We run a university student team that enters one autonomous underwater vehicle (AUV) in a pool contest each year. The vehicle must be in the students' hands early enough in the season for them to practise, repair and change it themselves.

1. One vehicle a year, for chlorinated fresh water down to 5 m, working without a tether.
2. It must see a gate ahead and a tub below, and home on an acoustic beacon between 20 and 45 kHz.
3. It must move ahead, sideways and vertically, turn on the spot, and stay level while it works. Cruising speed is 0.4 m/s.
4. It must carry one golf ball (42.7 mm, 46 g), drop it into a tub, and pick it up again from the floor. The tub is up to 300 mm deep and 400 to 500 mm across, and the vehicle hovers at its rim.
5. Ready to dive, with cables on and arm stowed, it must fit our transport crate: 1,200 mm long, 500 mm wide and 650 mm high inside.
6. Two people lift it. It may weigh 30 kg in air.
7. One hour of running at a mean of 180 W. Contest rules allow 24 V at most.
8. Students change the battery at the poolside within ten minutes, without opening the electronics.
9. A diver must be able to stop all propulsion and the arm by hand while the computer keeps running. Stopped, the vehicle must rise by itself.
10. Running bow first into an upright gate post at cruising speed must do no damage.
11. A small machine shop makes the parts. It works in single pieces, with no moulds and no welder. Students assemble the vehicle with hand tools.

## Design

**What the tub and the crate ask for**

The ball lies 300 mm below the vehicle, yet the crate is only 650 mm high. A frame 360 mm high with a fixed 300 mm arm makes 660 mm, so the arm has to retract. The crate also limits the width to 500 mm, and hovering over a tub needs sideways thrust. At 5 m the water adds 0.05 MPa, which is a light load. Sealing, handling and access will therefore size the housings.

**Two pressure housings, one above the other**

A single hull would be simpler, but every battery change would then open the electronics. I use a main hull, 170 mm across and 456 mm long, and a separate battery pod, 114 mm across and 364 mm long. In line they take 820 mm. With the 391 mm that the arm and bow need ahead of the hull, that makes 1,211 mm before any cable, which is too long. Stacked, they leave 18 mm between them.

The hull is a clear acrylic tube with a 6 mm wall, so leaks and status lights are visible. The thinnest wall that holds pressure is 4.75 mm, at the sealing lands, where the hoop stress is 0.05 × 85 / 4.75 = 0.9 MPa. Over the face seal, about 152 mm across, water presses each cap on with about 900 N, so the eight M3 screws in each only hold it in air. The 3.5 mm O-rings sit in 2.75 mm glands, a squeeze of 21%. The pod's rings are squeezed only 16%, so that a hand can draw the cap.

**A frame without welds**

Two HDPE plates, 900 × 360 × 10 mm, stand 380 mm apart. Aluminium plates of that thickness would weigh almost three times as much and need more foam; HDPE just floats. HDPE also creeps under screws, so the bulkheads, decks, bars and rods sit in seats in the plates. The seats carry the shear across each member's thickness. Lengthwise, all but the rods' seats leave 7 to 8 mm for the router's corner radii, and there the M5 screws hold by friction, through 15 mm washers. Creep slackens them, so they have to be retightened.

Bulkheads and decks are routed acetal. Acetal plate comes oversize, so their ends are cut to thickness to fit the seats.

**Seven thrusters inside the plates**

Thrusters outside the plates would force the frame down to 300 mm to stay within 500 mm, and would meet gate posts first. I keep all seven inside. They are bought 100 mm ducted units of 50 N each, or about 40 N in reverse:

- Two surge thrusters, 272 mm apart, give 100 N. Taking the whole envelope, 0.43 × 0.58 m, with a drag coefficient of 1, drag at 0.4 m/s is ½ × 1000 × 0.25 × 0.16 = 20 N.
- Two sway thrusters, 696 mm apart, turn the vehicle with at least 40 × 0.696 = 28 N m, since one of them then runs in reverse.
- Three heave thrusters, one at the bow and two beside the pod, control depth, pitch and roll.

The sway pair sits an estimated 80 mm below the centre of mass, so full sway thrust rolls the vehicle with 100 × 0.08 = 8 N m. The heave pair, 252 mm apart, cancels this with 32 N each way.

**A lift that holds without power**

A hinged 300 mm arm would swing its weight fore and aft and upset the trim. A vertical lift keeps the ball on one line. A belt would need a brake, but a Tr8 × 2 screw in an acetal nut locks itself.

At about 30% efficiency, 50 N takes 50 × 2 / (2π × 0.3) = 53 N mm, plus the seal's drag. The gear motor gives 200 N mm. The moving parts weigh an estimated 0.8 kg, or 8 N. At 13 mm/s the 220 mm stroke takes 17 s.

The motor stands dry in a can that rises 81 mm above the plates. Its spindle runs in a 6900 bearing and leaves through a pressure lip seal. A thrust washer takes the push when the arm presses down. Two 10 mm stainless rods guide the gripper in four bushes, all in one block, so their alignment comes from one set-up.

**Caging the ball**

Friction on a wet, dimpled ball is unreliable, so two ribbed jaws close round it and lips pass underneath. The lips leave a 22 mm slot, which a 42.7 mm ball cannot pass. A waterproof servo turns one jaw through a pinion, and toothed sectors turn the other. Its rated 0.7 N m, shared by both jaws, gives 3.8 N from each at the ball, 92 mm ahead of the pivots; the ball weighs 0.45 N in air. Skids on the jaws pass a push from the tub's floor into the gripper plate.

**Seeing and hearing**

One camera looks ahead. The other looks down and sees the ball through a window in the gripper plate once the lift is half out. Three hydrophones hang 16 mm apart, just under half a wavelength at 45 kHz (1480 / 45 / 2 = 16.4 mm).

**Power and stopping**

Six lithium cells reach 25.2 V when full, over the limit. Four reach 16.8 V. The 14.8 V, 16 Ah pack holds 237 Wh, or 1.3 h at 180 W.

A thruster draws 24 A at full thrust, so seven would take 168 A. The controller holds the total to 75 A, so only three can run flat out together. An 80 A cut-off and a fuse back it up. A magnetic switch opens the thruster contactor and the arm relay; the computer is fed ahead of both. On the rear cap its key would stand among the cable loops. The switch therefore stands at the top of the frame, on the tie rod amidships, clear of loops and thrusters, and its lead plugs into the cap.

**How one vehicle a year gets made**

Nothing here repays tooling. Plates are routed or laser-cut, and round closures are turned. The jaws, pinion, grilles and sensor stand are printed in nylon powder, because their shapes would take many set-ups on a mill. Aluminium in the water is anodised, and wet screws are stainless. Thrusters, connectors, servo, lift motor, screw, seals and bearing are bought.

**Cables, assembly and service**

Every cable into the hull plugs into the rear cap, so the electronics rack draws out aft with the cap. The loops and their ties reach about 110 mm behind the plates. Most turn forward between the surge jets and are tied to the stern deck. All seven thrusters carry grilles over their tails, against slack cable and fingers. Gaps of 13 mm would let a finger through to the blades. These are 7.5 mm at most, and the blades turn 23 mm behind the ribs; ISO 13857 asks for 20 mm behind slots of up to 8 mm.

The hull, pod, cameras and arm are built and leak-tested first. Bulkheads and decks then go into the port plate, followed by hull, pod, arm and tie rods, and the starboard plate closes the frame. To change the battery, open the vent, take out three screws and pull the pod's handle; no tie rod crosses its way out.

**Check against the brief**

The model that follows still lacks five changes called for below: a new way for the servo's lead, higher hydrophones, guards over the thrusters' noses, a hard track for the spindle seal, and a leak probe in the motor can. All hold up its release.

- Volume: met. No piece made for it needs a mould or a weld.
- Season: not shown; delivery times have to be added up against the team's start of practice, still to be asked.
- Hand tools: they do for screws and nuts; if students can't press in the bushes, seal and bearing with them, the shop must.
- Depth of 5 m: wall stress is low; the seals are to be tested.
- Gate, tub and beacon: to be tested.
- Motion and 0.4 m/s: thrust is five times the estimated drag; levelness and speed are to be tested.
- Ball and tub: missed as long as the servo's lead and the hydrophones stay where they are, and to be tested after that. The jaws reach 301 mm below the plates, only 1 mm more than needed. The hydrophones hang 18 mm below the plates; with the ball near the tub's front wall, the rim can meet them and hold the jaws 17 mm off the floor. They must rise by at least 18 mm. At full depth the servo's lead slants from the frame to the gripper across the tub's rim, where it may catch or pull tight, most of all in a 400 mm tub. Its last fixed tie must move to the block that holds the rods' bushes, reached above the plates' lower edges, so that the lead drops inside the tub. Its slack over the full stroke has to be worked out anew, so that it falls neither over the rim nor into the jaws.
- Crate: met, at about 1,022 × 428 × 575 mm over grips and cables, against 1,200 × 500 × 650 mm.
- Mass: the first estimate is 22.8 kg, and a sum by groups comes to about 26 kg. Both are under 30 kg; to be weighed.
- Voltage: met, at 16.8 V against 24 V.
- Running time: 1.3 h by capacity, but not surely the hour asked. With a fifth of the charge held back to spare the cells, 1.05 h is left, so the mean of 180 W has little slack. An hour's run is to be timed, and a larger pack fitted if it fails.
- Battery change: the electronics stay closed; the ten minutes are to be tested.
- Stop and rise: the switch cuts what is asked; a diver's reach to its key is to be tested. The estimated 0.3 kg of spare buoyancy is to be tested and trimmed in water.
- Gate post: the bumper's waist is 22 × 9.53 mm over a 390 mm span. It reaches about 240 MPa, its yield, at 820 N and 9.3 mm of bend, and absorbs 3.8 J. The vehicle brings ½ × 26 × 0.4² = 2.1 J, plus the water that moves with it, which may use up the margin; that has to be worked out before release, and the waist thickened if it does. The bow thruster stands 14 mm behind. The plates carry no eyes for a line, since these would stand 10 mm ahead of the bumper and meet a flat wall, or a post in line with a side plate, first; a line goes through the plates' upper front windows instead. To be tested.

Three weak spots can't stay. The thrusters' nose ends are open to fingers. Guards that keep fingertips off the blades must cover all seven. Their shape has to be worked out round the motor's slanting arms and the lead, which leaves the nose close ahead of them. The thrust lost to guards and grilles is to be measured.

The spindle seal runs on unhardened stainless steel, so its track must be hard-chromed. The motor can has no leak probe; one must go in, with two more poles in the lift's plug. The locking holes in the hull flanges leave 1.1 mm of metal under the drill's point, so they must not go deeper; the drawing has to set that limit. The jaws hang below the plates, so on land the vehicle lies on two trestles, and in the crate it needs blocks over 82 mm high.

design.py (build123d, millimetres) builds the pieces and their assembly, and ends with product, the parts list, where each made piece names the folder of its shop programs. Its other words: bodies: what moves as one, the first standing still; joins: how the copies of a body hold; joints: a tree, each at 0 in the pose drawn; flexible: thin and springy; stops: copies that meet at the end of a range; couples: gears, screws, belts and cables; cables: drawn only; order: each copy with the way it comes from, and how far; show: about six seconds of the product at work; yearly: how many are made in a year; spec: the ratings, loads, sizes and flows of such a product; drives: what moves each axis; tools: tool points with their payload; balances: it walks, flies, swims or balances; unit: two parts of one bought reducer or screw. Part 1 of 5:

FILE: design.py
"""Student autonomous underwater vehicle: open frame, seven thrusters, a screw lift and a golf ball gripper.

X runs forward from the rear edge of the side plates, Y to port. Heights count from the plates' lower edge.
"""

import functools
import math

from build123d import *


KEEL = 82  # lower edge of the side plates above the underside of the jaws
FORE, AFT, PORT, STARBOARD, UP, DOWN = (1, 0, 0), (-1, 0, 0), (0, 1, 0), (0, -1, 0), (0, 0, 1), (0, 0, -1)
SIDES = (-1, 1)  # starboard, port
ON_BASE = (Align.CENTER, Align.CENTER, Align.MIN)
HANGING = (Align.CENTER, Align.CENTER, Align.MAX)

# Metric coarse threads, and holes to ISO 273, but closer for M10
PITCH = {3: 0.5, 4: 0.7, 5: 0.8, 6: 1, 10: 1.5}
CLEAR = {3: 3.4, 4: 4.5, 5: 5.5, 10: 10.2}
RUN_OUT = 2.5  # pitches of tap drill under a blind thread
DRILL_POINT = 0.3  # height of a 118 degree point, in diameters
BREAK = 0.5  # chamfer on turned and milled edges
CUTTER_R = 3.5  # inside corners of routed plates

# Stock
SHEET = 3.04  # aluminium sheet
BEND_R = 4

# Side plates
HALF_WIDTH = 190  # centre line to the inner face of a plate
PLATE_T = 10
PLATE_L, PLATE_H = 900, 360
PLATE_R, WINDOW_R = 25, 9
PLATE_OUTLINE = [(58, 0), (835, 0), (PLATE_L, 62), (PLATE_L, 248), (790, PLATE_H), (52, PLATE_H), (0, 256), (0, 58)]
UPPER_TOP, UPPER_SILL, LOWER_TOP, LOWER_SILL, NOTCH_SILL = 329, 163, 130, 49, 29
PLATE_WINDOWS = {
    "upper rear": [(50, UPPER_SILL), (147, UPPER_SILL), (163, 194), (163, 312), (151, UPPER_TOP), (73, UPPER_TOP), (38, 250), (38, 188)],
    "upper middle": [(221, UPPER_SILL), (396, UPPER_SILL), (420, 190), (420, 310), (407, UPPER_TOP), (210, UPPER_TOP), (197, 310), (197, 190)],
    "upper third": [(469, UPPER_SILL), (568, UPPER_SILL), (583, 186), (583, 236), (503, UPPER_TOP), (472, UPPER_TOP), (453, 306), (453, 186)],
    "upper front": [(654, UPPER_SILL), (840, UPPER_SILL), (858, 186), (858, 236), (774, UPPER_TOP), (570, UPPER_TOP), (570, 305), (637, 230),
        (637, 186)],
    "lower rear": [(66, LOWER_SILL), (106, LOWER_SILL), (124, NOTCH_SILL), (139, NOTCH_SILL), (166, 62), (166, 110), (146, LOWER_TOP),
        (53, LOWER_TOP), (38, 110), (38, 74)],
    "lower middle": [(236, LOWER_SILL), (382, LOWER_SILL), (394, 63), (394, 94), (382, 108), (236, 108), (224, 94), (224, 63)],
    "lower third": [(477, NOTCH_SILL), (492, NOTCH_SILL), (510, LOWER_SILL), (565, LOWER_SILL), (583, 70), (583, 110), (563, LOWER_TOP),
        (472, LOWER_TOP), (453, 110), (453, 62)],
    "lower front": [(658, NOTCH_SILL), (772, NOTCH_SILL), (794, LOWER_SILL), (838, LOWER_SILL), (858, 72), (858, 106), (846, LOWER_TOP),
        (655, LOWER_TOP), (637, 106), (637, 52)],
}
BULKHEAD_X = (194, 422)
SLOT_H, SLOT_Z = 60, 80  # take the bulkheads' tenons
RAIL_Z = 346  # screws of the top rail
FRAME_THREAD = 19  # depth of the M5 threads in the cross members
POCKET_DEEP, POCKET_PLAY, POCKET_LEAD_IN = 3, 0.2, 0.8  # the cross members sit in the inner faces, so that their screws only pull
REBATE, REBATE_Y = 0.5, 189  # acetal plate comes oversize, so tenons and deck ends are cut to thickness, measured from their undersides
SPARE_HOLES = [(20, 194), (50, 318), (38, 291), (175, 172), (175, 197), *[(437, z) for z in (189, 201, 213)], (464, 145), (593, 225), (595, 212),
    (795, 325), (801, 39), (815, 39), (831, 283), (849, 262), (881, 187), (881, 203)]
SEAM_X, SEAM_Z, SEAM_W, SEAM_DEEP = (132, 484), 32, 2, 0.8  # between the lower rail and the panel beside the pod

# Grips, floats and weights on the plates
GRIP_X = (168, 613)
GRIP_L, GRIP_W, GRIP_T, GRIP_R, GRIP_PITCH = 104, 20, 14, 2, 84
GRIP_RELIEF, GRIP_RELIEF_DEEP = 64, 6  # takes a lifting strap
GRIP_BORE, GRIP_BORE_DEEP = 10.5, 6
FLOAT_T, FLOAT_R, FLOAT_TOP, FORE_LAYERS = 30, 8, 358, 2
AFT_FLOAT_OUTLINE = [(50, 310), (480, 310), (480, FLOAT_TOP), (62, FLOAT_TOP), (50, 346)]
FORE_FLOAT_OUTLINE = [(650, 292), (836, 292), (836, 344), (822, FLOAT_TOP),
    (490, FLOAT_TOP), (490, UPPER_TOP), (613, UPPER_TOP)]  # a tail behind the top rail
AFT_FLOAT_SCREWS = [(102, RAIL_Z), (300, RAIL_Z), (464, RAIL_Z)]
FORE_FLOAT_SCREWS = [(695, RAIL_Z), (813, 304)]
FLOAT_POCKET = 17  # round a grip's washer or a tie rod
CLEAT_X, CLEAT_Z, CLEAT_L, CLEAT_H = (160, 460), 32, 28, 18  # small plates over both ends of the seam
WEIGHT_D, WEIGHT_T, WEIGHT_AT = 38, 15, (50, 38)  # inside the plates' aft corners, clear of the battery's way out
WEIGHT_STACKS = (3, 6)  # starboard and port: they trim pitch and heel
SHELF_X, SHELF_Z, SHELF_L, SHELF_W, SHELF_H = 309, 220, 290, 24, 26  # an angle that ties two posts together
SHELF_SCREWS, SHELF_SCREW_H = (-136, -120, 120, 136), 17

# Bumper: it bears on the plates' front edges and shields the bow's thruster and housings
BUMPER_T, BUMPER_Z, BUMPER_SCREWS_Z = 9.53, (198, 244), (212, 230)
BUMPER_Y, BUMPER_EAR_Y, BUMPER_WAIST_Y, BUMPER_WAIST_H, BUMPER_R = 203, 185, 160, 22, 5  # its waist lies under the fore camera's view

# Cross members
TIE_AF = 12  # hexagon bar
TIE_RODS = [(78, RAIL_Z), (440, RAIL_Z), (779, RAIL_Z), (800, 20)]  # none lies behind the pod, whose battery comes out that way
STOP_Y, STOP_Z = 75, 362  # the stop switch stands on the tie rod amidships, where a diver reaches it from above
STOP_FOOT, STOP_H, STOP_W, STOP_OUT, STOP_PITCH = 32, 24, 48, 20, 32  # its bracket
BAR_T, BAR_H = 12, 25
BAR_Z = (22, 216)
DECK_T, DECK_R = 10, 4
BOW_DECK_X, BOW_DECK_Z, BOW_DECK_SCREWS = (636, 862), 142, (655, 745, 835)
STERN_DECK_X, STERN_DECK_Z, STERN_DECK_SCREWS = (20, 166), 135, (40, 150)
BOW_DECK_WINDOWS = [(696, -112, 84, 110), (745, 120, 180, 96), (850, 0, 120, 92)]  # x, y, length, width; the last is the bow heave jet's notch
STERN_DECK_WINDOWS = [(116, 131, 68, 70), (95, 0, 100, 96)]
DECK_WINDOW_R, DECK_BORE, DECK_BORE_DEEP = 12, 6.5, 3.5

# Main hull
HULL_D, HULL_WALL, HULL_L = 170, 6, 420
HULL_X, HULL_Z = 65, 236  # outer face of the rear cap, and the axis
CAP_T, CAP_PCD, CAP_SCREWS = 6, 161, 8
REAR_CAP_T, FRONT_CAP_T = 12, 9  # with the raised centre
FLANGE_LIP, FLANGE_L, FLANGE_BORE = 12, 46, 142
FUNNEL_D, FUNNEL_L = 157, 12  # lifts the rack's rings from the tube's floor into the flange's bore
SPIGOT_PLAY = 0.3
BIG_CORD, BIG_GLAND, BIG_GROOVE = 3.5, 2.75, 4.8  # cord, gland height and groove width of the large O-rings
SMALL_CORD, SMALL_GLAND, SMALL_GROOVE = 2.5, 2, 3.4
HULL_LAND, HULL_LAND_L = 160.5, 36  # milled true in both ends of the cast tube, whose bore is 156 to 160
HULL_RELIEF, HULL_RELIEF_L = 162.2, 13  # wider than the O-rings, which pass the locking holes untouched
MOUTH_LEAD_IN, LEAD_IN_ANGLE = 0.7, 30
LOCK_HOLE = 6  # a locking screw is tight on the spigot, and its head stands in this hole as a pin
FLANGE_GROOVES, FLANGE_LOCK_Z = (28, 35.5), 21
FACE_RING = 145  # bore of the O-ring under a cap
LOCK_THREAD, CAP_THREAD, POST_THREAD = 6, 7, 7  # depths of M3 threads
HULL_LOCKS = 4
PLUG_PCD, PLUGS = 116, 12  # one ring, so that fingers take each sleeve from inside and outside
CAP_FITTINGS = {"stop": (0, 22), "vent": (27, 6), "depth": (-27, 6)}
POWER_PORT, POWER_HOLE = (0, -14), 24.2
RACK_PCD, RACK_POST_L = 124, 40

# Battery pod
POD_D, POD_WALL, POD_L = 114, 5, 298
POD_X, POD_Z = 166, 76  # outer face of the cap, and the axis
POD_LIP, POD_CAP_L, POD_CAP_FLOOR, POD_POCKET = 8, 36, 12, 86
POD_GROOVES, POD_LOCK_Z, POD_LOCKS, POD_GLAND = (22, 28), 15, 3, 2.1  # lightly squeezed, so that a hand draws the cap
POD_LAND, POD_LAND_L, POD_PLAY = 105.2, 32, 0.2  # bored ends of the tube
RELIEF, RELIEF_L, RAMP_L = 1.2, 11, 2  # the mouths of pod and cans are this much wider than their lands, past the locking holes
PRY_W, PRY_DEEP = 12, 2.5  # two slots under the cap's lip
HANDLE_PITCH, HANDLE_H, HANDLE_BAR, HANDLE_T, HANDLE_R, HANDLE_THREAD = 90, 43, 12, 12, 8, 8
NOSE_SPIGOT, NOSE_SKIRT, NOSE_RISE, GLUE_LINE = 16, 30, 28, 0.1
NOSE_POCKET, NOSE_FLOOR_D, NOSE_FLOOR_Z = 96, 40, 49
POD_PORTS = [(-17, 24), (17, 24), (0, -32)]  # minus, plus and the leak probe's lead
POD_VENT, POD_SWITCH = (-22, -21), (22, -21)
CARRIER_POSTS, CARRIER_POST_L = [(-34, -10), (34, -10), (0, 18)], 40
CARRIER_D, CARRIER_T, CARRIER_LOW, CARRIER_HIGH = 103, 8, -27, 27
CARRIER_R, CARRIER_LEAD_IN, CARRIER_THREAD = 4, 1, 9  # the carrier slides over the sealing land on its rounded acetal frames
CARRIER_WINDOW, CARRIER_WINDOW_Z = (52, 24), -2
CARRIER_L, CARRIER_SCREW_PITCH = 226, 44
PACK_L, PACK_W, PACK_H, PACK_AHEAD = 176, 74, 45, 36  # a 4S pack of 16 Ah
PACK_PAD = 2  # rubber under the pack
STRAP_W, STRAP_T, STRAP_PITCH = 20, 1, 130
GUARD_X, GUARD_L, GUARD_W, GUARD_HOLES = 50, 80, 44, (72, 36)  # from the middle of the carrier
FUSE_AT, FUSE_SIZE, FUSE_EARS = (-35, 12), (30, 16, 12), 44
LEAD_WINDOW_X, LEAD_WINDOW, LEAD_WINDOW_R = -90, (24, 40), 4

# Bulkheads and clamps
BULKHEAD_T, LINER_T, LINER_ROOM = 12, 2, 1.7  # the clamps squeeze the rubber liners by 15%
WING_LOW, WING_HIGH, WING_SCREWS_Z = 25, 130, (38, 120)
TENON_L, TENON_H = 5, 52
HORN_Y, WAIST_Y, WAIST_Z, HORN_Z, WING_Y = 112, 100, (152, 185), 208, 122
POD_BAY_Y = 85
WING_WINDOW, WING_WINDOW_AT = (62, 26), (133, 59)
WING_BORE, WING_BORE_DEEP = 10, BULKHEAD_T - DECK_T  # a heave thruster takes the same screws and washers as one on the stern deck
DUCT_HOLE, DUCT_AT = 28, (74, 158)  # the way for the cables
CLAMP_GAP, CLAMP_EAR, CLAMP_BAND = 1, 15, 11
HULL_CLAMP_Y, POD_CLAMP_Y, CLAMP_EAR_OUT = 104, 74, 8

# Thrusters: sizes of the usual T200 unit
DUCT_D, DUCT_BORE, DUCT_FRONT, DUCT_BACK = 100, 78, 27, -18
PAD_OUT, PAD_SIZE, PAD_PITCH, PAD_THREAD = 52, 28, 19, 7
POD_R = 20  # nose cone, hub and tail cone
NOSE_Z, NOSE_TIP, TAIL_Z, TAIL_TIP = 35, 73, -4, -40
BASE_Z, WEB_Z, WEB_T, TUBE_D, TUBE_Z = 21, 27, 3, 10, 4.5
ARM_T, ARM_FOOT_R, ARM_FOOT_W, ARM_FOOT_Z = 3.5, 44, 8, 18
STATOR_D, STATOR_Z, STATOR_H, STATOR_TEETH = 27, 6.5, 13, 9
AIR_GAP, MAGNET_T, MAGNETS, BELL_D, BELL_H, BELL_T = 0.4, 2, 12, 34.6, 20, 3
SHAFT_D, SHAFT_TOP, COLLAR_H, HUB_END = 5, 37, 5, 2.5
PROP_D, PROP_PITCH, PROP_Z, BLADES = 76, 56, 9, 3
BLADE_SECTIONS = [(17.5, 22, 3), (25, 28, 2.4), (32, 30, 1.8), (39, 24, 1.2)]  # radius, chord, thickness
LEAD_Z, THRUSTER_CABLE = 43, 6

# Grille over the tail of each thruster, against slack cable and fingers; its tongue is clamped under the thruster's pad
GRILLE_TONGUE, GRILLE_BORE, GRILLE_WALL, GRILLE_Z = 3, 93.6, 3.2, (-27, -15)
GRILLE_RINGS, GRILLE_SPOKES, GRILLE_RIB, GRILLE_RIB_H = (40, 58, 76), 8, 1.5, 7

# Where the thrusters sit: all inside the frame, and none in the jet of another
BOW_SWAY, STERN_SWAY = (802, -100), (106, -112)
SURGE_X, SURGE_Y = 40, 136  # on the stern deck, with open water behind them
HEAVE_Y, HEAVE_Z = 126, 90  # on the front bulkhead, beside the pod: together they lift, against each other they roll
BOW_HEAVE_X, BOW_HEAVE_Z = 836, 219  # on the centre line, behind the bumper
BRACKET_W, BRACKET_TIP_W, BRACKET_FOOT, BRACKET_KNEE, BRACKET_OVER = 84, 72, 46, 16, 16
BRACKET_BOLTS = [(x, y) for x in (-17, -37) for y in (-34, 34)]

# Electronics rack
RING_D, RING_BORE, RING_T, RING_BAR = 141.4, 108, 10, (-36, -14)
RING_LEAD_IN, RING_FLAT = 2, 5  # the flat passes over the leak probe
TRAY_L, TRAY_W, TRAY_TOP, TRAY_LIP = 357, 118, -14, 22
TRAY_SCREW_Y, TRAY_SCREW_Z = 44, -30
TRAY_SLOT, TRAY_SLOT_AT = (220, 16, 6), (127, -44)  # lengths along the rack count from the rear ring's front face
PANEL_X, PANEL_L, PANEL_H, PANEL_FOOT = 14, 338, 77, 24
PANEL_BOLTS, PANEL_BOLT_OUT = (21, 244, 343), 16
BOARD_T, BOARD_H, BOARD_R, BOARD_MARGIN, BOARD_Z, BOARD_POST = 1.6, 68, 2, 4, 28, 6
BOARDS = {"power": (98, 160), "controller": (228, 90), "arm": (314, 72)}  # middle along the rack, length
COMPUTER_X, COMPUTER_SIZE, COMPUTER_HOLES, COMPUTER_Z = 232, (85, 56), (58, 49), 28
ESC_SIZE, ESC_X, ESC_PITCH = (26, 54, 11), 40, 30
METER_X, CONTACTOR_X, CONVERTER_X, RELAY_X, IMU_X, MODULE_Y = 31, 81, 145, 206, 300, 42
METER_SIZE, METER_EARS = (20, 20, 20), 32
CONTACTOR_SIZE, CONTACTOR_EARS = (32, 30, 36), 44
CONVERTER_SIZE, CONVERTER_EARS = (46, 32, 18), 58
RELAY_SIZE, RELAY_EARS = (24, 20, 14), 36
IMU_SIZE, IMU_EARS, EAR_T = (24, 24, 12), 36, 3
TRIM_T, TRIM_LIP = 0.8, 2.5  # strip on the edges that wires cross
LEAK_PROBE_SIZE, HULL_PROBE_X, POD_PROBE_Z = (12, 6, 3), 200, -47.5  # on the hull's floor, and at the foot of the pod's cap

# M10 penetrators and bulkhead connectors with their O-rings
GLAND_AF, GLAND_HEX, GLAND_BARREL, GLAND_OUT = 16, 6, 13, 20
LONG_THREAD, SHORT_THREAD = 20, 10
SOCKET_THREAD, SOCKET_OUT = 14, 16
SLEEVE_D, SLEEVE_Z, BOOT_D, BOOT_OUT = 18, (7, 24), 11, 34
GLAND_RING, GLAND_CORD, GLAND_GROOVE_W, GLAND_GROOVE_DEEP = 11, 1.5, 2, 1.15

# M24 x 1.5 battery connector
POWER_M, POWER_PITCH, POWER_AF, POWER_HEX, POWER_THREAD, POWER_OUT = 24, 1.5, 36, 8, 22, 22
POWER_SLEEVE_D, POWER_SLEEVE_Z, POWER_BOOT_D, POWER_BOOT_OUT = 32, (9, 34), 22, 46
POWER_RING, POWER_CORD, POWER_GROOVE_W, POWER_GROOVE_DEEP, POWER_NUT = 26, 2, 2.7, 1.5, (32, 6)

# Cable ties (x, y), each through two holes
BUNDLE_X, BUNDLE_Y, BUNDLE_D = (30, 100), 72, (18, 14)  # on the stern deck, either side of the surge inlets; starboard and port
PAIR_D, PAIR_TIE = 10, (44, -102)  # under the stern deck: the stern sway cable and the servo's lead
CABLE_D, BOW_TIES = 7, [(645, -72), (645, 56), (770, 58)]  # on the bow deck
LEAD_D, PHONE_TIE, HAND_TIE = 4, (258, -92), (440, -12)  # both ends of the servo lead's loop
WIDE_TIE, NARROW_TIE = (3.6, 1.2, CLEAR[5]), (2.5, 1, CLEAR[3])  # width, thickness, hole

# Ties and straps round the starboard plate, and what else holds the cables
RAIL_TIE_X, RAIL_LEAD_Z = 130, 10  # the servo's lead on the lower rail
WEB_TIE_Z, WEB_W, WEB_LEAD_X = 82, 38, 16  # and on the rear web
BAND_X, BAND_W, BAND_T = 696, 38, 0.8  # round the middle rail and the edge of the bow deck
POD_TIE_X, POD_TIE_ANGLE, PHONE_LEAD = 360, 220, 3  # the hydrophones' leads on the pod's flank
CLIP_D, CLIP_W, CLIP_T, CLIP_REACH, CLIP_TAB = 8, 12, 0.8, 13.5, 4.5  # the fore camera's cable, under a screw of the rear hull clamp
SPLICE_AT, SPLICE_D, SPLICE_L = (672, -75, 178), 16, 26  # joins both end switches to one stout cable

# Cameras, sonar and hydrophones
SENSOR_Y, CAMERA_X, CAMERA_Z, SONAR_X, SONAR_Z = -102, 724, 266, 770, 193
DOWN_CAMERA_X = 700  # on the centre line
CAMERA_D, CAMERA_BORE, CAMERA_FLOOR = 52, 42, 11
FORE_CAMERA_L, DOWN_CAMERA_L = 72, 27
DOME_FLANGE, DOME_FLANGE_T, DOME_PCD, DOME_SCREWS, DOME_WALL = 58, 5, 65, 6, 4
CAMERA_FLANGE, CAMERA_FLANGE_T, FORE_SKIRT, DOWN_SKIRT = 72, 8, 36, 1
RETAINER_H, RETAINER_BORE, RETAINER_SEAT = 9, 52.6, 58.4  # this ring lands on the body, so the screws' pull never reaches the acrylic
CUSHION_CORD, CUSHION_GLAND = 2, 1.5  # O-ring between the ring's lip and the dome's flange
DOME_RING, DOME_CORD, DOME_GROOVE_W, DOME_GROOVE_DEEP = 47, 1.5, 2.2, 1.15
CAMERA_POST_PITCH, CAMERA_MOUNT_PITCH, CAMERA_PORT = 26, 36, 21
FORE_POST_L, DOWN_POST_L = 40, 10
SONAR_D, SONAR_BORE, SONAR_L, SONAR_FLOOR = 72, 60, 96, 11
SONAR_LIP, SONAR_LID_L, SONAR_POCKET, SONAR_LOCK_Z, SONAR_GROOVE, SONAR_LOCKS = 6, 28, 34, 13, 20, 3
SONAR_PORT_R, SONAR_POST_PITCH, SONAR_POST_L, SONAR_BOARD_D = 17, 46, 20, 57
SONAR_THREAD = 9  # of the locking screws, in acetal
SONAR_NOTCH = 12  # the leads come up through two notches in the board's rim
STAND_X, STAND_T, STAND_BAND, STAND_PLAY, STAND_SLIT = 772, 14, 7, 0.1, 2
STAND_FOOT, STAND_FOOT_T, STAND_FOOT_W, STAND_BOLT_PITCH, STAND_BOLT_BACK = 18, 7, 80, 60, 9
STAND_LUG, STAND_LUG_H, STAND_LUG_BOLT = 20, 18, 13
PHONE_X, PHONE_Y, PHONE_SPACING, PHONE_D, PHONE_L = 238, -105, 16, 10, 40  # under half a wavelength at 45 kHz
PHONE_NECK = 9
PHONE_PLATE_W, PHONE_PLATE_OVER, PHONE_SCREW_PITCH = 48, 28, 20

# Arm
ARM_X, STROKE, OVERTRAVEL = 568, 220, 2  # the jaws reach the floor of a tub 300 deep
COLUMN_X, COLUMN_T, COLUMN_W, COLUMN_Z = 596, 20, 40, (2, 300)  # T-slot profile 20 x 40, slot 6
TSLOT_PITCH, TSLOT_MOUTH, TSLOT_LIP, TSLOT_W, TSLOT_SIDE, TSLOT_DEEP, TSLOT_FLOOR, TSLOT_CORE = 20, 6.2, 1.8, 11, 3.4, 6.1, 5.6, 4.2

# Guides, carriage and lead screw
BLOCK_W, BLOCK_BACK, BLOCK_T, BLOCK_R, BLOCK_HOLE, BLOCK_THREAD = 72, 20, 38, 4, 24, 11
CHANNEL_PLAY, CHANNEL_DEEP = 0.35, 3  # guide and head straddle the column, with room for the profile's scatter; the rods set the guide true
HEAD_BACK, HEAD_T, HEAD_PILOT, HEAD_PCD, HEAD_BORE, HEAD_BORE_DEEP = 30, 24, 28, 44, 8, 6
ROD_AHEAD, ROD_Y, ROD_D, ROD_PLAY, ROD_SOCKET, ROD_THREAD = 12, 26, 10, 0.04, 5, 12
BUSH_OD, BUSH_L, BUSH_PRESS, BUSH_PLAY = 12, 10, 0.06, 0.04  # a bush is this much over its seat, and once pressed in this much over its nominal bore
ROD_RELIEF, KEY_HOLE = 10, 5  # holes for the carriage's screw heads and for the coupling's key
CARRIAGE_T, CARRIAGE_GAP = 12, 1
NUT_FLANGE, NUT_T, NUT_BARREL, NUT_L, NUT_PCD = 22, 3.5, 10.2, 15, 16  # the usual Tr8 x 2 flanged nut
SCREW_D, SCREW_LEAD, SCREW_L, SCREW_END = 8, 2, 260, 11
FINGER_X, FINGER_W, FINGER_R = 40, 10, 7.5  # reaches past the blocks' cheeks and carries the magnet along the switches
MAGNET_D, MAGNET_H, MAGNET_HOLE, MAGNET_DEEP = 6, 3, 6.1, 4  # bedded under 1 mm of epoxy; its axis is parallel to the reeds
REED_REACH, REED_SHORT = 6.5, 1  # a reed closes this far ahead of the magnet and stays closed up to the stop, which is then this far off
REED_L, REED_W, REED_T, REED_FLANGE, REED_PITCH = 23, 14, 6, 3, 14  # the usual flange-mounted switch; it slides along the column to set the switching point
NUT_HOLE, NUT_THREAD = 10.4, 8

# Motor can
CAN_D, CAN_TOP, CAN_ROOF, CAN_BORE, CAN_SEAT = 58, 441, 5, 44, 50
BASE_PILOT, BASE_FLANGE, BASE_H, BASE_LOCK_Z, BASE_GROOVE, BASE_LOCKS = 2, 12, 36, 19, 26, 3
SEAL_OD, SEAL_W, SEAL_SEAT, LAND_D, LAND_TOP, BEARING_W = 22, 6, 8, 19.5, 9, 6
BEARING_D, BEARING_BORE, BEARING_SEAT, JOURNAL_D = 22, 10, 22.02, 10.005  # bearing 6900: pressed on k5, then slid into its seat with retaining compound
CHAMBER_D, HEADS_D, HEADS_DEEP, DOWEL_R, DOWEL_D, DOWEL_DEEP = 24, 35, 4, 21.2, 3, 4.5
MOTOR_PLATE_T = 4
SPINDLE_HEAD, SPINDLE_COLLAR, SPINDLE_HEAD_L, SPINDLE_SOCKET, SPINDLE_SET_Z = 16, 13, 21, 17, 12
JOURNAL_L, TRACK_D, TRACK_END = 7, 8, 16  # the spindle steps down, so that the bearing passes the seal's track untouched
STUB_D, STUB_CONE, STUB_END, STUB_FLAT, STUB_FLAT_L = 6, 2.5, 27, 0.5, 7.5  # and again, so that the seal's lip passes the flat
FLAT_DEEP, FLAT_L, BORE_PLAY = 1, 9, 0.03
COUPLING_D, COUPLING_L, COUPLING_SET_PITCH, COUPLING_SET_L = 26, 20, 11, 8
THRUST_BORE, THRUST_T, THRUST_PLAY = 14, 1.5, 0.1  # washer between coupling and motor base: it takes the push when the arm presses down
MOTOR_D, MOTOR_GEAR, MOTOR_CAN, MOTOR_ENCODER = 36, 33, 35, 14  # 36 mm planetary gear motor
MOTOR_SHAFT, MOTOR_SHAFT_L, MOTOR_FLAT_L, MOTOR_BOSS, MOTOR_BOSS_H, MOTOR_PCD, MOTOR_THREAD = 8, 20, 15, 22, 2.5, 28, 7

# Gripper
HAND_Z, HAND_X, HAND_W, HAND_NOSE_W, HAND_R = -19, (431, 615), 76, 30, 6  # top face, ends and widths of its plate
HAND_BACK_W, HAND_WING_X, HAND_WING_W = 112, (514, 540), 200  # the wings cover the jaws' skids over their whole swing
SIGHT_X, SIGHT_W = (548, 602), 30  # the down camera sees the ball through this window
PIVOT_X, PIVOT_Y, PINION_ANGLE = 470, 15, 234  # each jaw has its own pin, and the servo turns the starboard one through a pinion
GEAR_MODULE, GEAR_TEETH, PRESSURE_ANGLE, BACKLASH = 2, 15, 25, 0.3
IDLER_TEETH, DRIVEN_TEETH = range(-4, 2), range(-10, 2)
GEAR_Z, HORN_SEAT, HUB_D, HUB_Z = (-45, -28), -42.6, 17, (-40.8, -23.3)
SKID_AT, SKID_D, SKID_GAP = (42, 17), 10, 0.5  # a push from below goes through the skids into the plate
RIM_SKID_L = 16  # on the cage's rim, beside the ball
CAGE_Z, CAGE_WALL, JAW_GAP = (-82, -28), 5, 0.3
CAGE_PLAN = [(38, JAW_GAP), (38, 12), (56, 30), (116, 30), (142, 9), (142, JAW_GAP)]  # ahead of the pivot, out from the centre line
RIB_PITCH, RIB_SLOT, FIRST_SLOT = 12, 5.5, -38
REAR_SLOTS, FRONT_SLOTS, REAR_SLOT_X, FRONT_SLOT_X = 3, 4, (57, 83), 112
LIP_IN, LIP_H, LIP_EDGE = 11, 7, 1.2  # scoops the ball and carries it
JAW_ARM = [(0, 8), (22, 6), (39, 4), (39, 13), (48, 22), (0, 24)]
BALL_X, JAW_SWING = 92, 45  # the cage takes a golf ball of 42.7
SERVO_L, SERVO_W, SERVO_EARS, SERVO_EAR_T, SERVO_HOLES = 40.4, 20, 54.5, 2.5, (49.5, 10)  # standard servo
SERVO_UP, SERVO_DOWN, SERVO_AX, SERVO_BOSS, SERVO_BOSS_H, SPLINE_D, SPLINE_H = 10, 26.7, 10.1, 13, 1.6, 5.9, 3.8
HORN_D, HORN_T, HORN_PCD, HORN_FACE = 20, 2.5, 14, 16.6
SERVO_FLOAT = 0.8  # the servo slides sideways this far to set the mesh
PIN_D, PIN_L, PIN_HOLE, PIN_HEAD_ROOM, JAW_BUSH_D = 8, 20, 6.1, 16, 10

# Sizes that follow from those above
HULL_BORE = HULL_D - 2 * HULL_WALL
HULL_TUBE_X = HULL_X + CAP_T + FLANGE_LIP
HULL_END_X = HULL_TUBE_X + HULL_L + FLANGE_LIP + CAP_T
RACK_X = HULL_X + REAR_CAP_T + RACK_POST_L + RING_T
POD_BORE = POD_D - 2 * POD_WALL
CARRIER_X = POD_X + POD_CAP_FLOOR + CARRIER_POST_L
BAR_X = COLUMN_X + COLUMN_T + BAR_T / 2
BLOCK_FRONT = COLUMN_X - ARM_X
HEAD_Z = COLUMN_Z[1] - HEAD_T
CARRIAGE_Z = HEAD_Z - OVERTRAVEL - CARRIAGE_T
GUIDE_Z = CARRIAGE_Z - STROKE - 1 - BLOCK_T
MAGNET_Z = CARRIAGE_Z + CARRIAGE_T - MAGNET_DEEP + MAGNET_H / 2
REED_Z = (MAGNET_Z + OVERTRAVEL - REED_SHORT + REED_REACH, MAGNET_Z - STROKE + REED_SHORT - REED_REACH)
ROD_L = CARRIAGE_Z + ROD_SOCKET - HAND_Z
SPINDLE_Z = COLUMN_Z[1] + LAND_TOP + BEARING_W
COUPLING_Z = COLUMN_Z[1] - BASE_PILOT - THRUST_PLAY - THRUST_T - COUPLING_L
CAN_Z = COLUMN_Z[1] + BASE_FLANGE
CAN_L = CAN_TOP - CAN_Z
CAN_SEAT_L = BASE_H - BASE_FLANGE + MOTOR_PLATE_T + 0.1
BOW_BRACKET_X, BOW_BRACKET_PAD = BOW_HEAVE_X - PAD_OUT - GRILLE_TONGUE, BOW_HEAVE_Z - BOW_DECK_Z - DECK_T
TENON_T, DECK_END_T = BULKHEAD_T - REBATE, DECK_T - REBATE
GRILLE_OUT = PAD_OUT + GRILLE_TONGUE
MEMBER_END = HALF_WIDTH + POCKET_DEEP
SERVO_Z = HAND_Z + SERVO_EAR_T


# ---------------------------------------------------------------- patterns and features

def polar(r, angle):
    return r * math.cos(math.radians(angle)), r * math.sin(math.radians(angle))


def circle_of(d, count, first=0):
    return [polar(d / 2, first + 360 * k / count) for k in range(count)]


def grid(dx, dy, x=0, y=0):
    return [(x + i * dx / 2, y + j * dy / 2) for i in SIDES for j in SIDES]


def facing(point, out, across=None):
    """A place whose Z points along out."""
    return Location(Plane(origin=point, z_dir=out, x_dir=across) if across else Plane(origin=point, z_dir=out))


def on_face(points, z, out=UP):
    return [facing((x, y, z), out) for x, y in points]


def round_about(d, z, count, first=0):
    """Places on a cylinder, looking outward."""
    return [facing((x, y, z), (x, y, 0), UP) for x, y in circle_of(d, count, first)]


def outline(points, radius=0, corners=None):
    """A polygon with all its corners, or the listed ones, rounded."""
    with BuildSketch() as sketch:
        with BuildLine():
            Polyline(*points, close=True)
        make_face()
        if radius:
            chosen = [v for v in sketch.vertices() if corners is None or any(math.dist((v.X, v.Y), c) < 0.01 for c in corners)]
            fillet(chosen, radius)
    return sketch.sketch


def half_section(points):
    """Points (radius, z) as a face to revolve about Z."""
    return Plane.XZ * outline(points)


def both_sides(points):
    return [*points, *[(-x, y) for x, y in reversed(points)]]


def through(points, d):
    with Locations(*points):
        Cylinder(d / 2, 1000, mode=Mode.SUBTRACT)


def sunk(places, d, depth, point=False):
    """Holes that go in at the places, flat or with a drill's point."""
    with Locations(*places):
        Cylinder(d / 2, depth, align=HANGING, mode=Mode.SUBTRACT)
        if point:
            with Locations((0, 0, -depth)):
                Cone(0, d / 2, DRILL_POINT * d, align=HANGING, mode=Mode.SUBTRACT)


def tapped(places, m, depth):
    sunk(places, m - PITCH[m], depth + RUN_OUT * PITCH[m], point=True)
    sunk(places, m, depth)


def groove(inner_d, outer_d, z, width):
    with BuildSketch(Plane.XY.offset(z)) as ring:
        Circle(outer_d / 2)
        Circle(inner_d / 2, mode=Mode.SUBTRACT)
    extrude(ring.sketch, amount=width, mode=Mode.SUBTRACT)


def plug_skin(d, lip, bore, length, play=SPIGOT_PLAY):
    """Outside of a closure, from the end that leads into the tube to the lip's outer face."""
    r, s = d / 2, (bore - play) / 2
    return [(s - 0.7, length), (s, length - 2), (s, lip), (r - BREAK, lip), (r, lip - BREAK), (r, BREAK), (r - BREAK, 0)]


def relieved_mouth(land):
    """Inside of a tube from its mouth: the relief over the locking holes, then a ramp that leads the O-ring on to the land."""
    r = (land + RELIEF) / 2
    return [(r + BREAK, 0), (r, BREAK), (r, RELIEF_L), (land / 2, RELIEF_L + RAMP_L)]


def angle_section(foot, height):
    """Sheet bent square, seen along the bend: the heel lies on the origin, the foot runs to -X."""
    with BuildSketch() as section:
        with BuildLine():
            FilletPolyline((-foot, 0), (0, 0), (0, height), radius=BEND_R + SHEET)
            FilletPolyline((-foot, SHEET), (-SHEET, SHEET), (-SHEET, height), radius=BEND_R)
            Line((-foot, 0), (-foot, SHEET))
            Line((0, height), (-SHEET, height))
        make_face()
    return Plane.XZ * section.sketch


def tie_holes(ties, d, tie, across=PORT):
    """Two holes beside each cable, which runs along X unless the holes do."""
    reach = round(d / 2 + math.sqrt(tie[2] ** 2 - tie[0] ** 2) / 2, 1)
    return [(x + s * reach * across[0], y + s * reach * across[1]) for x, y in ties for s in SIDES]


def rebates(thickness, turn=0):
    """Brings both ends of a cross member that lies along Y to their thickness."""
    with Locations(*[Rot(0, 0, turn + angle) * Pos(0, REBATE_Y, thickness) for angle in (0, 180)]):
        Box(2 * PLATE_L, PLATE_T, PLATE_T, align=(Align.CENTER, Align.MIN, Align.MIN), mode=Mode.SUBTRACT)


def in_upright(points):
    """Places (y, z) on the outer face of an angle's upright."""
    return [facing((0, y, z), FORE) for y, z in points]


# ---------------------------------------------------------------- frame

GRIP_SCREWS = [(x + s * GRIP_PITCH / 2, RAIL_Z) for x in GRIP_X for s in SIDES]
SHELF_BOLTS = [(SHELF_X + x, SHELF_Z + SHELF_SCREW_H) for x in SHELF_SCREWS]
BULKHEAD_SCREWS = [(x, z) for x in BULKHEAD_X for z in WING_SCREWS_Z]
STERN_SCREWS = [(x, STERN_DECK_Z + DECK_T / 2) for x in STERN_DECK_SCREWS]
BOW_SCREWS = [(x, BOW_DECK_Z + DECK_T / 2) for x in BOW_DECK_SCREWS]
ARM_SCREWS = [(BAR_X, z) for z in BAR_Z]
FRAME_SCREWS = BULKHEAD_SCREWS + STERN_SCREWS + BOW_SCREWS + ARM_SCREWS + TIE_RODS
CLEATS = [(x, CLEAT_Z) for x in CLEAT_X]
BUMPER_THREADS = [facing((PLATE_L, z, PLATE_T / 2), FORE) for z in BUMPER_SCREWS_Z]
PLATE_HOLES = FRAME_SCREWS + GRIP_SCREWS + SHELF_BOLTS + AFT_FLOAT_SCREWS + FORE_FLOAT_SCREWS + CLEATS + [WEIGHT_AT] + SPARE_HOLES

# Middle, length and height of each seat; those of decks and bars run past the member by the cutter's radius
PLATE_SLOTS = [((x - REBATE / 2, SLOT_Z), TENON_T + POCKET_PLAY, SLOT_H) for x in BULKHEAD_X]
PLATE_POCKETS = [
    *[((sum(x) / 2, z + DECK_END_T / 2), x[1] - x[0] + 2 * CUTTER_R, DECK_END_T + POCKET_PLAY)
        for x, z in ((STERN_DECK_X, STERN_DECK_Z), (BOW_DECK_X, BOW_DECK_Z))],
    *[(p, BAR_T + POCKET_PLAY, BAR_H + 2 * CUTTER_R) for p in ARM_SCREWS],
    *[(p, TIE_AF + POCKET_PLAY, TIE_AF + 2 + POCKET_PLAY) for p in TIE_RODS],
]


def seat_outline(seat, grown=0):
    middle, length, height = seat
    with BuildSketch() as shape:
        with Locations(middle):
            RectangleRounded(length + 2 * grown, height + 2 * grown, CUTTER_R + grown)
    return shape.sketch


def plate_blank():
    with BuildPart() as plate:
        extrude(outline(PLATE_OUTLINE, PLATE_R), amount=PLATE_T, dir=UP)
        for window in PLATE_WINDOWS.values():
            extrude(outline(window, WINDOW_R), amount=PLATE_T, dir=UP, mode=Mode.SUBTRACT)
        for slot in PLATE_SLOTS:
            extrude(seat_outline(slot), amount=PLATE_T, dir=UP, mode=Mode.SUBTRACT)
    return plate.part


def side_plate(side):
    """The inner face of the port plate lies on top, that of the starboard plate on Z = 0."""
    inner, outer = (PLATE_T, 0) if side > 0 else (0, PLATE_T)
    with BuildPart() as plate:
        add(plate_blank())
        for pocket in PLATE_POCKETS:
            extrude(Pos(0, 0, inner) * seat_outline(pocket), amount=POCKET_DEEP, dir=(0, 0, -side), mode=Mode.SUBTRACT)
        for seat in PLATE_POCKETS + PLATE_SLOTS:
            loft([Pos(0, 0, inner) * seat_outline(seat, POCKET_LEAD_IN), Pos(0, 0, inner - side * POCKET_LEAD_IN) * seat_outline(seat)],
                ruled=True, mode=Mode.SUBTRACT)
        with Locations((sum(SEAM_X) / 2, SEAM_Z, outer)):
            Box(SEAM_X[1] - SEAM_X[0], SEAM_W, 2 * SEAM_DEEP, mode=Mode.SUBTRACT)
        through(PLATE_HOLES, CLEAR[5])
        tapped(BUMPER_THREADS, 5, FRAME_THREAD)
    return plate.part


def make_starboard_side_plate():
    return side_plate(-1)


def make_port_side_plate():
    return side_plate(1)


GRIP_HOLES = [(s * GRIP_PITCH / 2, 0) for s in SIDES]


def make_grip():
    with BuildPart() as grip:
        with BuildSketch():
            RectangleRounded(GRIP_L, GRIP_W, GRIP_R)
        extrude(amount=GRIP_T)
        Box(GRIP_RELIEF, GRIP_W, GRIP_RELIEF_DEEP, align=ON_BASE, mode=Mode.SUBTRACT)
        through(GRIP_HOLES, CLEAR[5])
        sunk(on_face(GRIP_HOLES, GRIP_T), GRIP_BORE, GRIP_BORE_DEEP)
    return grip.part


def foam_float(points, screws):
    with BuildPart() as block:
        extrude(outline(points, FLOAT_R), amount=FLOAT_T, dir=UP)
        through(screws, CLEAR[5])
        through([p for p in GRIP_SCREWS + TIE_RODS if p[1] == RAIL_Z], FLOAT_POCKET)
    return block.part


def make_aft_float():
    return foam_float(AFT_FLOAT_OUTLINE, AFT_FLOAT_SCREWS)


def make_fore_float():
    return foam_float(FORE_FLOAT_OUTLINE, FORE_FLOAT_SCREWS)


def make_trim_weight():
    with BuildPart() as weight:
        Cylinder(WEIGHT_D / 2, WEIGHT_T, align=ON_BASE)
        chamfer(weight.edges().filter_by(GeomType.CIRCLE), 2 * BREAK)
        through([(0, 0)], CLEAR[5])
    return weight.part


def make_rail_cleat():
    with BuildPart() as cleat:
        with BuildSketch():
            RectangleRounded(CLEAT_L, CLEAT_H, GRIP_R)
        extrude(amount=SHEET)
        through([(0, 0)], CLEAR[5])
    return cleat.part


BUMPER_HOLES = [(s * (HALF_WIDTH + PLATE_T / 2), z) for s in SIDES for z in BUMPER_SCREWS_Z]


def bumper_outline():
    low, high = BUMPER_Z
    half = [(BUMPER_Y, low), (BUMPER_Y, high), (BUMPER_EAR_Y, high), (BUMPER_WAIST_Y, low + BUMPER_WAIST_H)]
    return outline(both_sides(half), BUMPER_R)


def make_bow_bumper():
    """X to port, Y up, Z forward."""
    with BuildPart() as bumper:
        extrude(bumper_outline(), amount=BUMPER_T, dir=UP)
        chamfer(bumper.faces().filter_by(Plane.XY).edges(), BREAK)  # easy on the hand
        through(BUMPER_HOLES, CLEAR[5])
    return bumper.part


def end_holes(points):
    """Places (x, z) on both ends of a member that spans the frame along Y."""
    return [facing((x, s * MEMBER_END, z), (0, s, 0)) for s in SIDES for x, z in points]


END_HOLES = end_holes([(0, 0)])
STOP_THREADS = [facing((TIE_AF / 2, STOP_Y + s * STOP_PITCH / 2, 0), FORE) for s in SIDES]  # right through; all tie rods are alike
BAR_HOLES = [facing((BAR_T / 2, s * TSLOT_PITCH / 2, 0), FORE) for s in SIDES]


def make_tie_rod():
    with BuildPart() as rod:
        with BuildSketch(Plane.XZ):
            RegularPolygon(TIE_AF / 2, 6, major_radius=False, rotation=30)
        extrude(amount=MEMBER_END, both=True)
        sunk(STOP_THREADS, 5, TIE_AF)
        tapped(END_HOLES, 5, FRAME_THREAD)
    return rod.part


def make_arm_bar():
    with BuildPart() as bar:
        Box(BAR_T, 2 * MEMBER_END, BAR_H)
        tapped(END_HOLES, 5, FRAME_THREAD)
        sunk(BAR_HOLES, CLEAR[5], BAR_T)
    return bar.part


# A bulkhead lies in its own XY: X to port, Y up, Z forward.
SADDLE_TOP, POD_BAY_TOP = HULL_Z - CLAMP_GAP / 2, POD_Z + CLAMP_GAP / 2
TENON_Z = (SLOT_Z - TENON_H / 2, SLOT_Z + TENON_H / 2)
BULKHEAD_SIDE_HOLES = [facing((s * HALF_WIDTH, z, BULKHEAD_T / 2), (s, 0, 0)) for s in SIDES for z in WING_SCREWS_Z]
BULKHEAD_CLAMP_HOLES = [facing((s * y, z, BULKHEAD_T / 2), (0, way, 0))
    for y, z, way in ((HULL_CLAMP_Y, SADDLE_TOP, 1), (POD_CLAMP_Y, POD_BAY_TOP, -1)) for s in SIDES]
BULKHEAD_FOOT_HOLES = [facing((PHONE_Y + s * PHONE_SCREW_PITCH / 2, WING_LOW, BULKHEAD_T / 2), (0, -1, 0)) for s in SIDES]
FOOT_THREAD = 15
HEAVE_SCREWS = both_sides(grid(PAD_PITCH, PAD_PITCH, HEAVE_Y, HEAVE_Z))

def make_bulkhead():
    inside_corners = [(POD_BAY_Y, POD_BAY_TOP), (WAIST_Y, WAIST_Z[0]), (WAIST_Y, WAIST_Z[1]), (WING_Y, WING_HIGH)]
    half = [
        (POD_BAY_Y, POD_BAY_TOP), (POD_BAY_Y, WING_LOW), (HALF_WIDTH, WING_LOW),
        (HALF_WIDTH, TENON_Z[0]), (HALF_WIDTH + TENON_L, TENON_Z[0]), (HALF_WIDTH + TENON_L, TENON_Z[1]), (HALF_WIDTH, TENON_Z[1]),
        (HALF_WIDTH, WING_HIGH), (WING_Y, WING_HIGH), (WAIST_Y, WAIST_Z[0]), (WAIST_Y, WAIST_Z[1]), (HORN_Y, HORN_Z), (HORN_Y, SADDLE_TOP),
    ]
    with BuildPart() as bulkhead:
        extrude(outline(both_sides(half), CUTTER_R, both_sides(inside_corners)), amount=BULKHEAD_T, dir=UP)
        through([(0, HULL_Z)], HULL_D + 2 * LINER_ROOM)
        through([(0, POD_Z)], POD_D + 2 * LINER_ROOM)
        through(both_sides([DUCT_AT]), DUCT_HOLE)
        through(both_sides([(HALF_WIDTH, TENON_Z[0] - CUTTER_R), (HALF_WIDTH, TENON_Z[1] + CUTTER_R)]), 2 * CUTTER_R)  # reliefs at the tenons
        with BuildSketch():
            with Locations(*both_sides([WING_WINDOW_AT])):
                RectangleRounded(*WING_WINDOW, DECK_WINDOW_R)
        extrude(amount=BULKHEAD_T, mode=Mode.SUBTRACT)
        rebates(TENON_T, 90)
        through(HEAVE_SCREWS, CLEAR[3])
        sunk(on_face(HEAVE_SCREWS, BULKHEAD_T), WING_BORE, WING_BORE_DEEP)
        tapped(BULKHEAD_SIDE_HOLES + BULKHEAD_CLAMP_HOLES, 5, FRAME_THREAD)
        tapped(BULKHEAD_FOOT_HOLES, 5, FOOT_THREAD)
    return bulkhead.part


CLAMP_EAR_TOP = CLAMP_GAP / 2 + CLAMP_EAR


def clamp_holes(screw_y):
    return [facing((s * screw_y, CLAMP_EAR_TOP, BULKHEAD_T / 2), (0, 1, 0)) for s in SIDES]


def clamp(d, screw_y):
    bore_r = d / 2 + LINER_ROOM
    with BuildPart() as bow:
        with BuildSketch() as shape:
            Circle(bore_r + CLAMP_BAND)
            Rectangle(2 * (screw_y + CLAMP_EAR_OUT), CLAMP_EAR_TOP, align=(Align.CENTER, Align.MIN))
            fillet([v for v in shape.vertices() if abs(v.Y - CLAMP_EAR_TOP) < 0.01 and abs(v.X) < screw_y], CUTTER_R)
            Circle(bore_r, mode=Mode.SUBTRACT)
            with Locations((0, CLAMP_GAP / 2)):
                Rectangle(2 * d, d, align=(Align.CENTER, Align.MIN), mode=Mode.INTERSECT)
        extrude(amount=BULKHEAD_T)
        sunk(clamp_holes(screw_y), CLEAR[5], CLAMP_EAR)
    return bow.part


def make_hull_clamp():
    return clamp(HULL_D, HULL_CLAMP_Y)


def make_pod_clamp():
    return clamp(POD_D, POD_CLAMP_Y)


def liner(d):
    with BuildPart() as band:
        Cylinder(d / 2 + LINER_T, BULKHEAD_T)
        through([(0, 0)], d)
    return band.part


BOW_BRACKET_BOLTS = [(BOW_BRACKET_X + x, y) for x, y in BRACKET_BOLTS]
STAND_BOLTS = [(STAND_X - STAND_BOLT_BACK, SENSOR_Y + s * STAND_BOLT_PITCH / 2) for s in SIDES]
DOWN_CAMERA_SCREWS = [(DOWN_CAMERA_X, s * CAMERA_MOUNT_PITCH / 2) for s in SIDES]
BOW_SWAY_SCREWS, STERN_SWAY_SCREWS = grid(PAD_PITCH, PAD_PITCH, *BOW_SWAY), grid(PAD_PITCH, PAD_PITCH, *STERN_SWAY)
BOW_DECK_HOLES = BOW_BRACKET_BOLTS + STAND_BOLTS + tie_holes(BOW_TIES, CABLE_D, WIDE_TIE)
SURGE_SCREWS = [p for s in SIDES for p in grid(PAD_PITCH, PAD_PITCH, SURGE_X, s * SURGE_Y)]
BUNDLE_TIES = [[(x, s * BUNDLE_Y) for x in BUNDLE_X] for s in SIDES]
STERN_DECK_HOLES = [p for ties, d in zip(BUNDLE_TIES, BUNDLE_D) for p in tie_holes(ties, d, WIDE_TIE)] + tie_holes([PAIR_TIE], PAIR_D, WIDE_TIE, FORE)
BOW_DECK_ENDS = end_holes([(x, DECK_T / 2) for x in BOW_DECK_SCREWS])
STERN_DECK_ENDS = end_holes([(x, DECK_T / 2) for x in STERN_DECK_SCREWS])


def deck(span, windows, bolts, screws, ends):
    with BuildPart() as plate:
        with BuildSketch():
            with Locations((sum(span) / 2, 0)):
                RectangleRounded(span[1] - span[0], 2 * MEMBER_END, DECK_R)
            for x, y, length, width in windows:
                with Locations((x, y)):
                    RectangleRounded(length, width, DECK_WINDOW_R, mode=Mode.SUBTRACT)
        extrude(amount=DECK_T)
        rebates(DECK_END_T)
        through(bolts, CLEAR[5])
        through(screws, CLEAR[3])
        tapped(ends, 5, FRAME_THREAD)
    return plate.part


def make_bow_deck():
    with BuildPart() as plate:
        add(deck(BOW_DECK_X, BOW_DECK_WINDOWS, BOW_DECK_HOLES, BOW_SWAY_SCREWS + DOWN_CAMERA_SCREWS, BOW_DECK_ENDS))
        sunk(on_face(DOWN_CAMERA_SCREWS, DECK_T), DECK_BORE, DECK_BORE_DEEP)
        through([(DOWN_CAMERA_X, 0)], CAMERA_PORT)
    return plate.part


def make_stern_deck():
    return deck(STERN_DECK_X, STERN_DECK_WINDOWS, STERN_DECK_HOLES, SURGE_SCREWS + STERN_SWAY_SCREWS, STERN_DECK_ENDS)


SHELF_WALL_HOLES = [(y, SHELF_SCREW_H) for y in SHELF_SCREWS]


def make_side_shelf():
    with BuildPart() as shelf:
        extrude(angle_section(SHELF_W, SHELF_H), amount=SHELF_L / 2, both=True)
        sunk(in_upright(SHELF_WALL_HOLES), CLEAR[5], SHEET)
    return shelf.part


BRACKET_H = BOW_BRACKET_PAD + BRACKET_OVER
BRACKET_UPRIGHT = both_sides([(BRACKET_W / 2, 0), (BRACKET_W / 2, BRACKET_KNEE), (BRACKET_TIP_W / 2, BRACKET_H)])
BRACKET_PAD_HOLES = grid(PAD_PITCH, PAD_PITCH, 0, BOW_BRACKET_PAD)


def make_bow_bracket():
    with BuildPart() as bracket:
        extrude(angle_section(BRACKET_FOOT, BRACKET_H), amount=BRACKET_W / 2, both=True)
        extrude(Plane.YZ * outline(BRACKET_UPRIGHT), amount=BRACKET_FOOT, dir=AFT, mode=Mode.INTERSECT)
        through(BRACKET_BOLTS, CLEAR[5])
        sunk(in_upright(BRACKET_PAD_HOLES), CLEAR[3], SHEET)
    return bracket.part


STOP_HOLES = in_upright([(s * STOP_PITCH / 2, STOP_Z - RAIL_Z) for s in SIDES])


def make_stop_bracket():
    """Z points down: the switch stands on the foot, and the upright hangs against the tie rod."""
    with BuildPart() as bracket:
        extrude(angle_section(STOP_FOOT, STOP_H), amount=STOP_W / 2, both=True)
        through([(-STOP_OUT, 0)], CLEAR[10])
        sunk(STOP_HOLES, CLEAR[5], SHEET)
    return bracket.part


def make_thruster_grille():
    """It lies as the thruster does: Z toward the nose, the pad on +X."""
    back, front = GRILLE_Z
    spoke_l = (GRILLE_BORE + GRILLE_WALL - GRILLE_RINGS[0] - GRILLE_RIB) / 2
    with BuildPart() as grille:
        with BuildSketch(Plane.XY.offset(back)):
            Circle(GRILLE_BORE / 2 + GRILLE_WALL)
            Rectangle(GRILLE_OUT, PAD_SIZE, align=(Align.MIN, Align.CENTER))
            Circle(GRILLE_BORE / 2, mode=Mode.SUBTRACT)
        extrude(amount=front - back)
        with Locations((GRILLE_OUT, 0, front)):
            Box(GRILLE_TONGUE, PAD_SIZE, PAD_SIZE / 2 - front, align=(Align.MAX, Align.CENTER, Align.MIN))
        with BuildSketch(Plane.XY.offset(back)):
            for d in reversed(GRILLE_RINGS):
                Circle(d / 2 + GRILLE_RIB)
                Circle(d / 2, mode=Mode.SUBTRACT)
            with PolarLocations((GRILLE_RINGS[0] + GRILLE_RIB) / 2, GRILLE_SPOKES, 180 / GRILLE_SPOKES):
                Rectangle(spoke_l, GRILLE_RIB, align=(Align.MIN, Align.CENTER))
        extrude(amount=GRILLE_RIB_H)
        sunk(along(PAD_HOLES, GRILLE_TONGUE), CLEAR[3], GRILLE_TONGUE)
    return grille.part


# ---------------------------------------------------------------- main hull: Z runs from a closure's outer face into the tube

CAP_HOLES = circle_of(CAP_PCD, CAP_SCREWS, 180 / CAP_SCREWS)
PLUG_PORTS = circle_of(PLUG_PCD, PLUGS)
HULL_PORTS = PLUG_PORTS + list(CAP_FITTINGS.values())
RACK_POSTS = circle_of(RACK_PCD, 4, 45)
HULL_RING = HULL_LAND - 2 * BIG_GLAND
FLANGE_SKIN = plug_skin(HULL_D, FLANGE_LIP, HULL_LAND, FLANGE_L)
FLANGE_INSIDE = [(FLANGE_BORE / 2 + BREAK, 0), (FLANGE_BORE / 2, BREAK), (FLANGE_BORE / 2, FLANGE_L - FUNNEL_L), (FUNNEL_D / 2, FLANGE_L)]
FLANGE_LOCKS = round_about(HULL_LAND - SPIGOT_PLAY, FLANGE_LOCK_Z, HULL_LOCKS, 45)
LEAD_IN_RUN = 1 / math.tan(math.radians(LEAD_IN_ANGLE))
HULL_TUBE_MOUTH = [
    (HULL_RELIEF / 2 + MOUTH_LEAD_IN, 0), (HULL_RELIEF / 2, MOUTH_LEAD_IN * LEAD_IN_RUN), (HULL_RELIEF / 2, HULL_RELIEF_L),
    (HULL_LAND / 2, HULL_RELIEF_L + (HULL_RELIEF - HULL_LAND) / 2 * LEAD_IN_RUN), (HULL_LAND / 2, HULL_LAND_L), (HULL_BORE / 2, HULL_LAND_L),
]
HULL_TUBE_HOLES = [p for z in (FLANGE_LOCK_Z - FLANGE_LIP, HULL_L + FLANGE_LIP - FLANGE_LOCK_Z) for p in round_about(HULL_D, z, HULL_LOCKS, 45)]


def make_hull_tube():
    with BuildPart() as tube:
        far_mouth = [(r, HULL_L - z) for r, z in reversed(HULL_TUBE_MOUTH)]
        revolve(half_section([(HULL_D / 2, 0), *HULL_TUBE_MOUTH, *far_mouth, (HULL_D / 2, HULL_L)]))
        sunk(HULL_TUBE_HOLES, LOCK_HOLE, HULL_WALL)
    return tube.part


def make_hull_flange():
    with BuildPart() as flange:
        revolve(half_section(FLANGE_SKIN + FLANGE_INSIDE))
        for z in FLANGE_GROOVES:
            groove(HULL_RING, HULL_D, z, BIG_GROOVE)
        groove(FACE_RING, FACE_RING + 2 * BIG_GROOVE, 0, BIG_GLAND)
        tapped(on_face(CAP_HOLES, 0, DOWN), 3, CAP_THREAD)
        tapped(FLANGE_LOCKS, 3, LOCK_THREAD)
    return flange.part


def cap_skin(thickness):
    r, s = HULL_D / 2, (FLANGE_BORE - SPIGOT_PLAY) / 2
    return [(s - BREAK, thickness), (s, thickness - BREAK), (s, CAP_T), (r - BREAK, CAP_T), (r, CAP_T - BREAK), (r, BREAK), (r - BREAK, 0)]


def hull_cap(thickness):
    with BuildPart() as cap:
        revolve(half_section([(0, thickness), *cap_skin(thickness), (0, 0)]))
        through(CAP_HOLES, CLEAR[3])
    return cap.part


def make_front_cap():
    return hull_cap(FRONT_CAP_T)


def make_rear_cap():
    with BuildPart() as cap:
        add(hull_cap(REAR_CAP_T))
        through(HULL_PORTS, CLEAR[10])
        through([POWER_PORT], POWER_HOLE)
        tapped(on_face(RACK_POSTS, REAR_CAP_T), 3, POST_THREAD)
    return cap.part


# ---------------------------------------------------------------- rack

TRAY_SCREWS = [(s * TRAY_SCREW_Y, TRAY_SCREW_Z) for s in SIDES]
PANEL_FOOT_BOLTS = [(x, PANEL_BOLT_OUT) for x in PANEL_BOLTS]
MODULE_EARS = {METER_X: METER_EARS, CONTACTOR_X: CONTACTOR_EARS, CONVERTER_X: CONVERTER_EARS, RELAY_X: RELAY_EARS, IMU_X: IMU_EARS}
MODULE_SCREWS = [(x + s * ears / 2, MODULE_Y) for x, ears in MODULE_EARS.items() for s in SIDES]


def board_holes(name):
    return grid(BOARDS[name][1] - 2 * BOARD_MARGIN, BOARD_H - 2 * BOARD_MARGIN)


# Along the rack, and above the hull's axis
BOARD_POSTS = [(BOARDS[name][0] + x, BOARD_Z + z) for name in BOARDS for x, z in board_holes(name)]
COMPUTER_POSTS = grid(*COMPUTER_HOLES, COMPUTER_X, COMPUTER_Z)
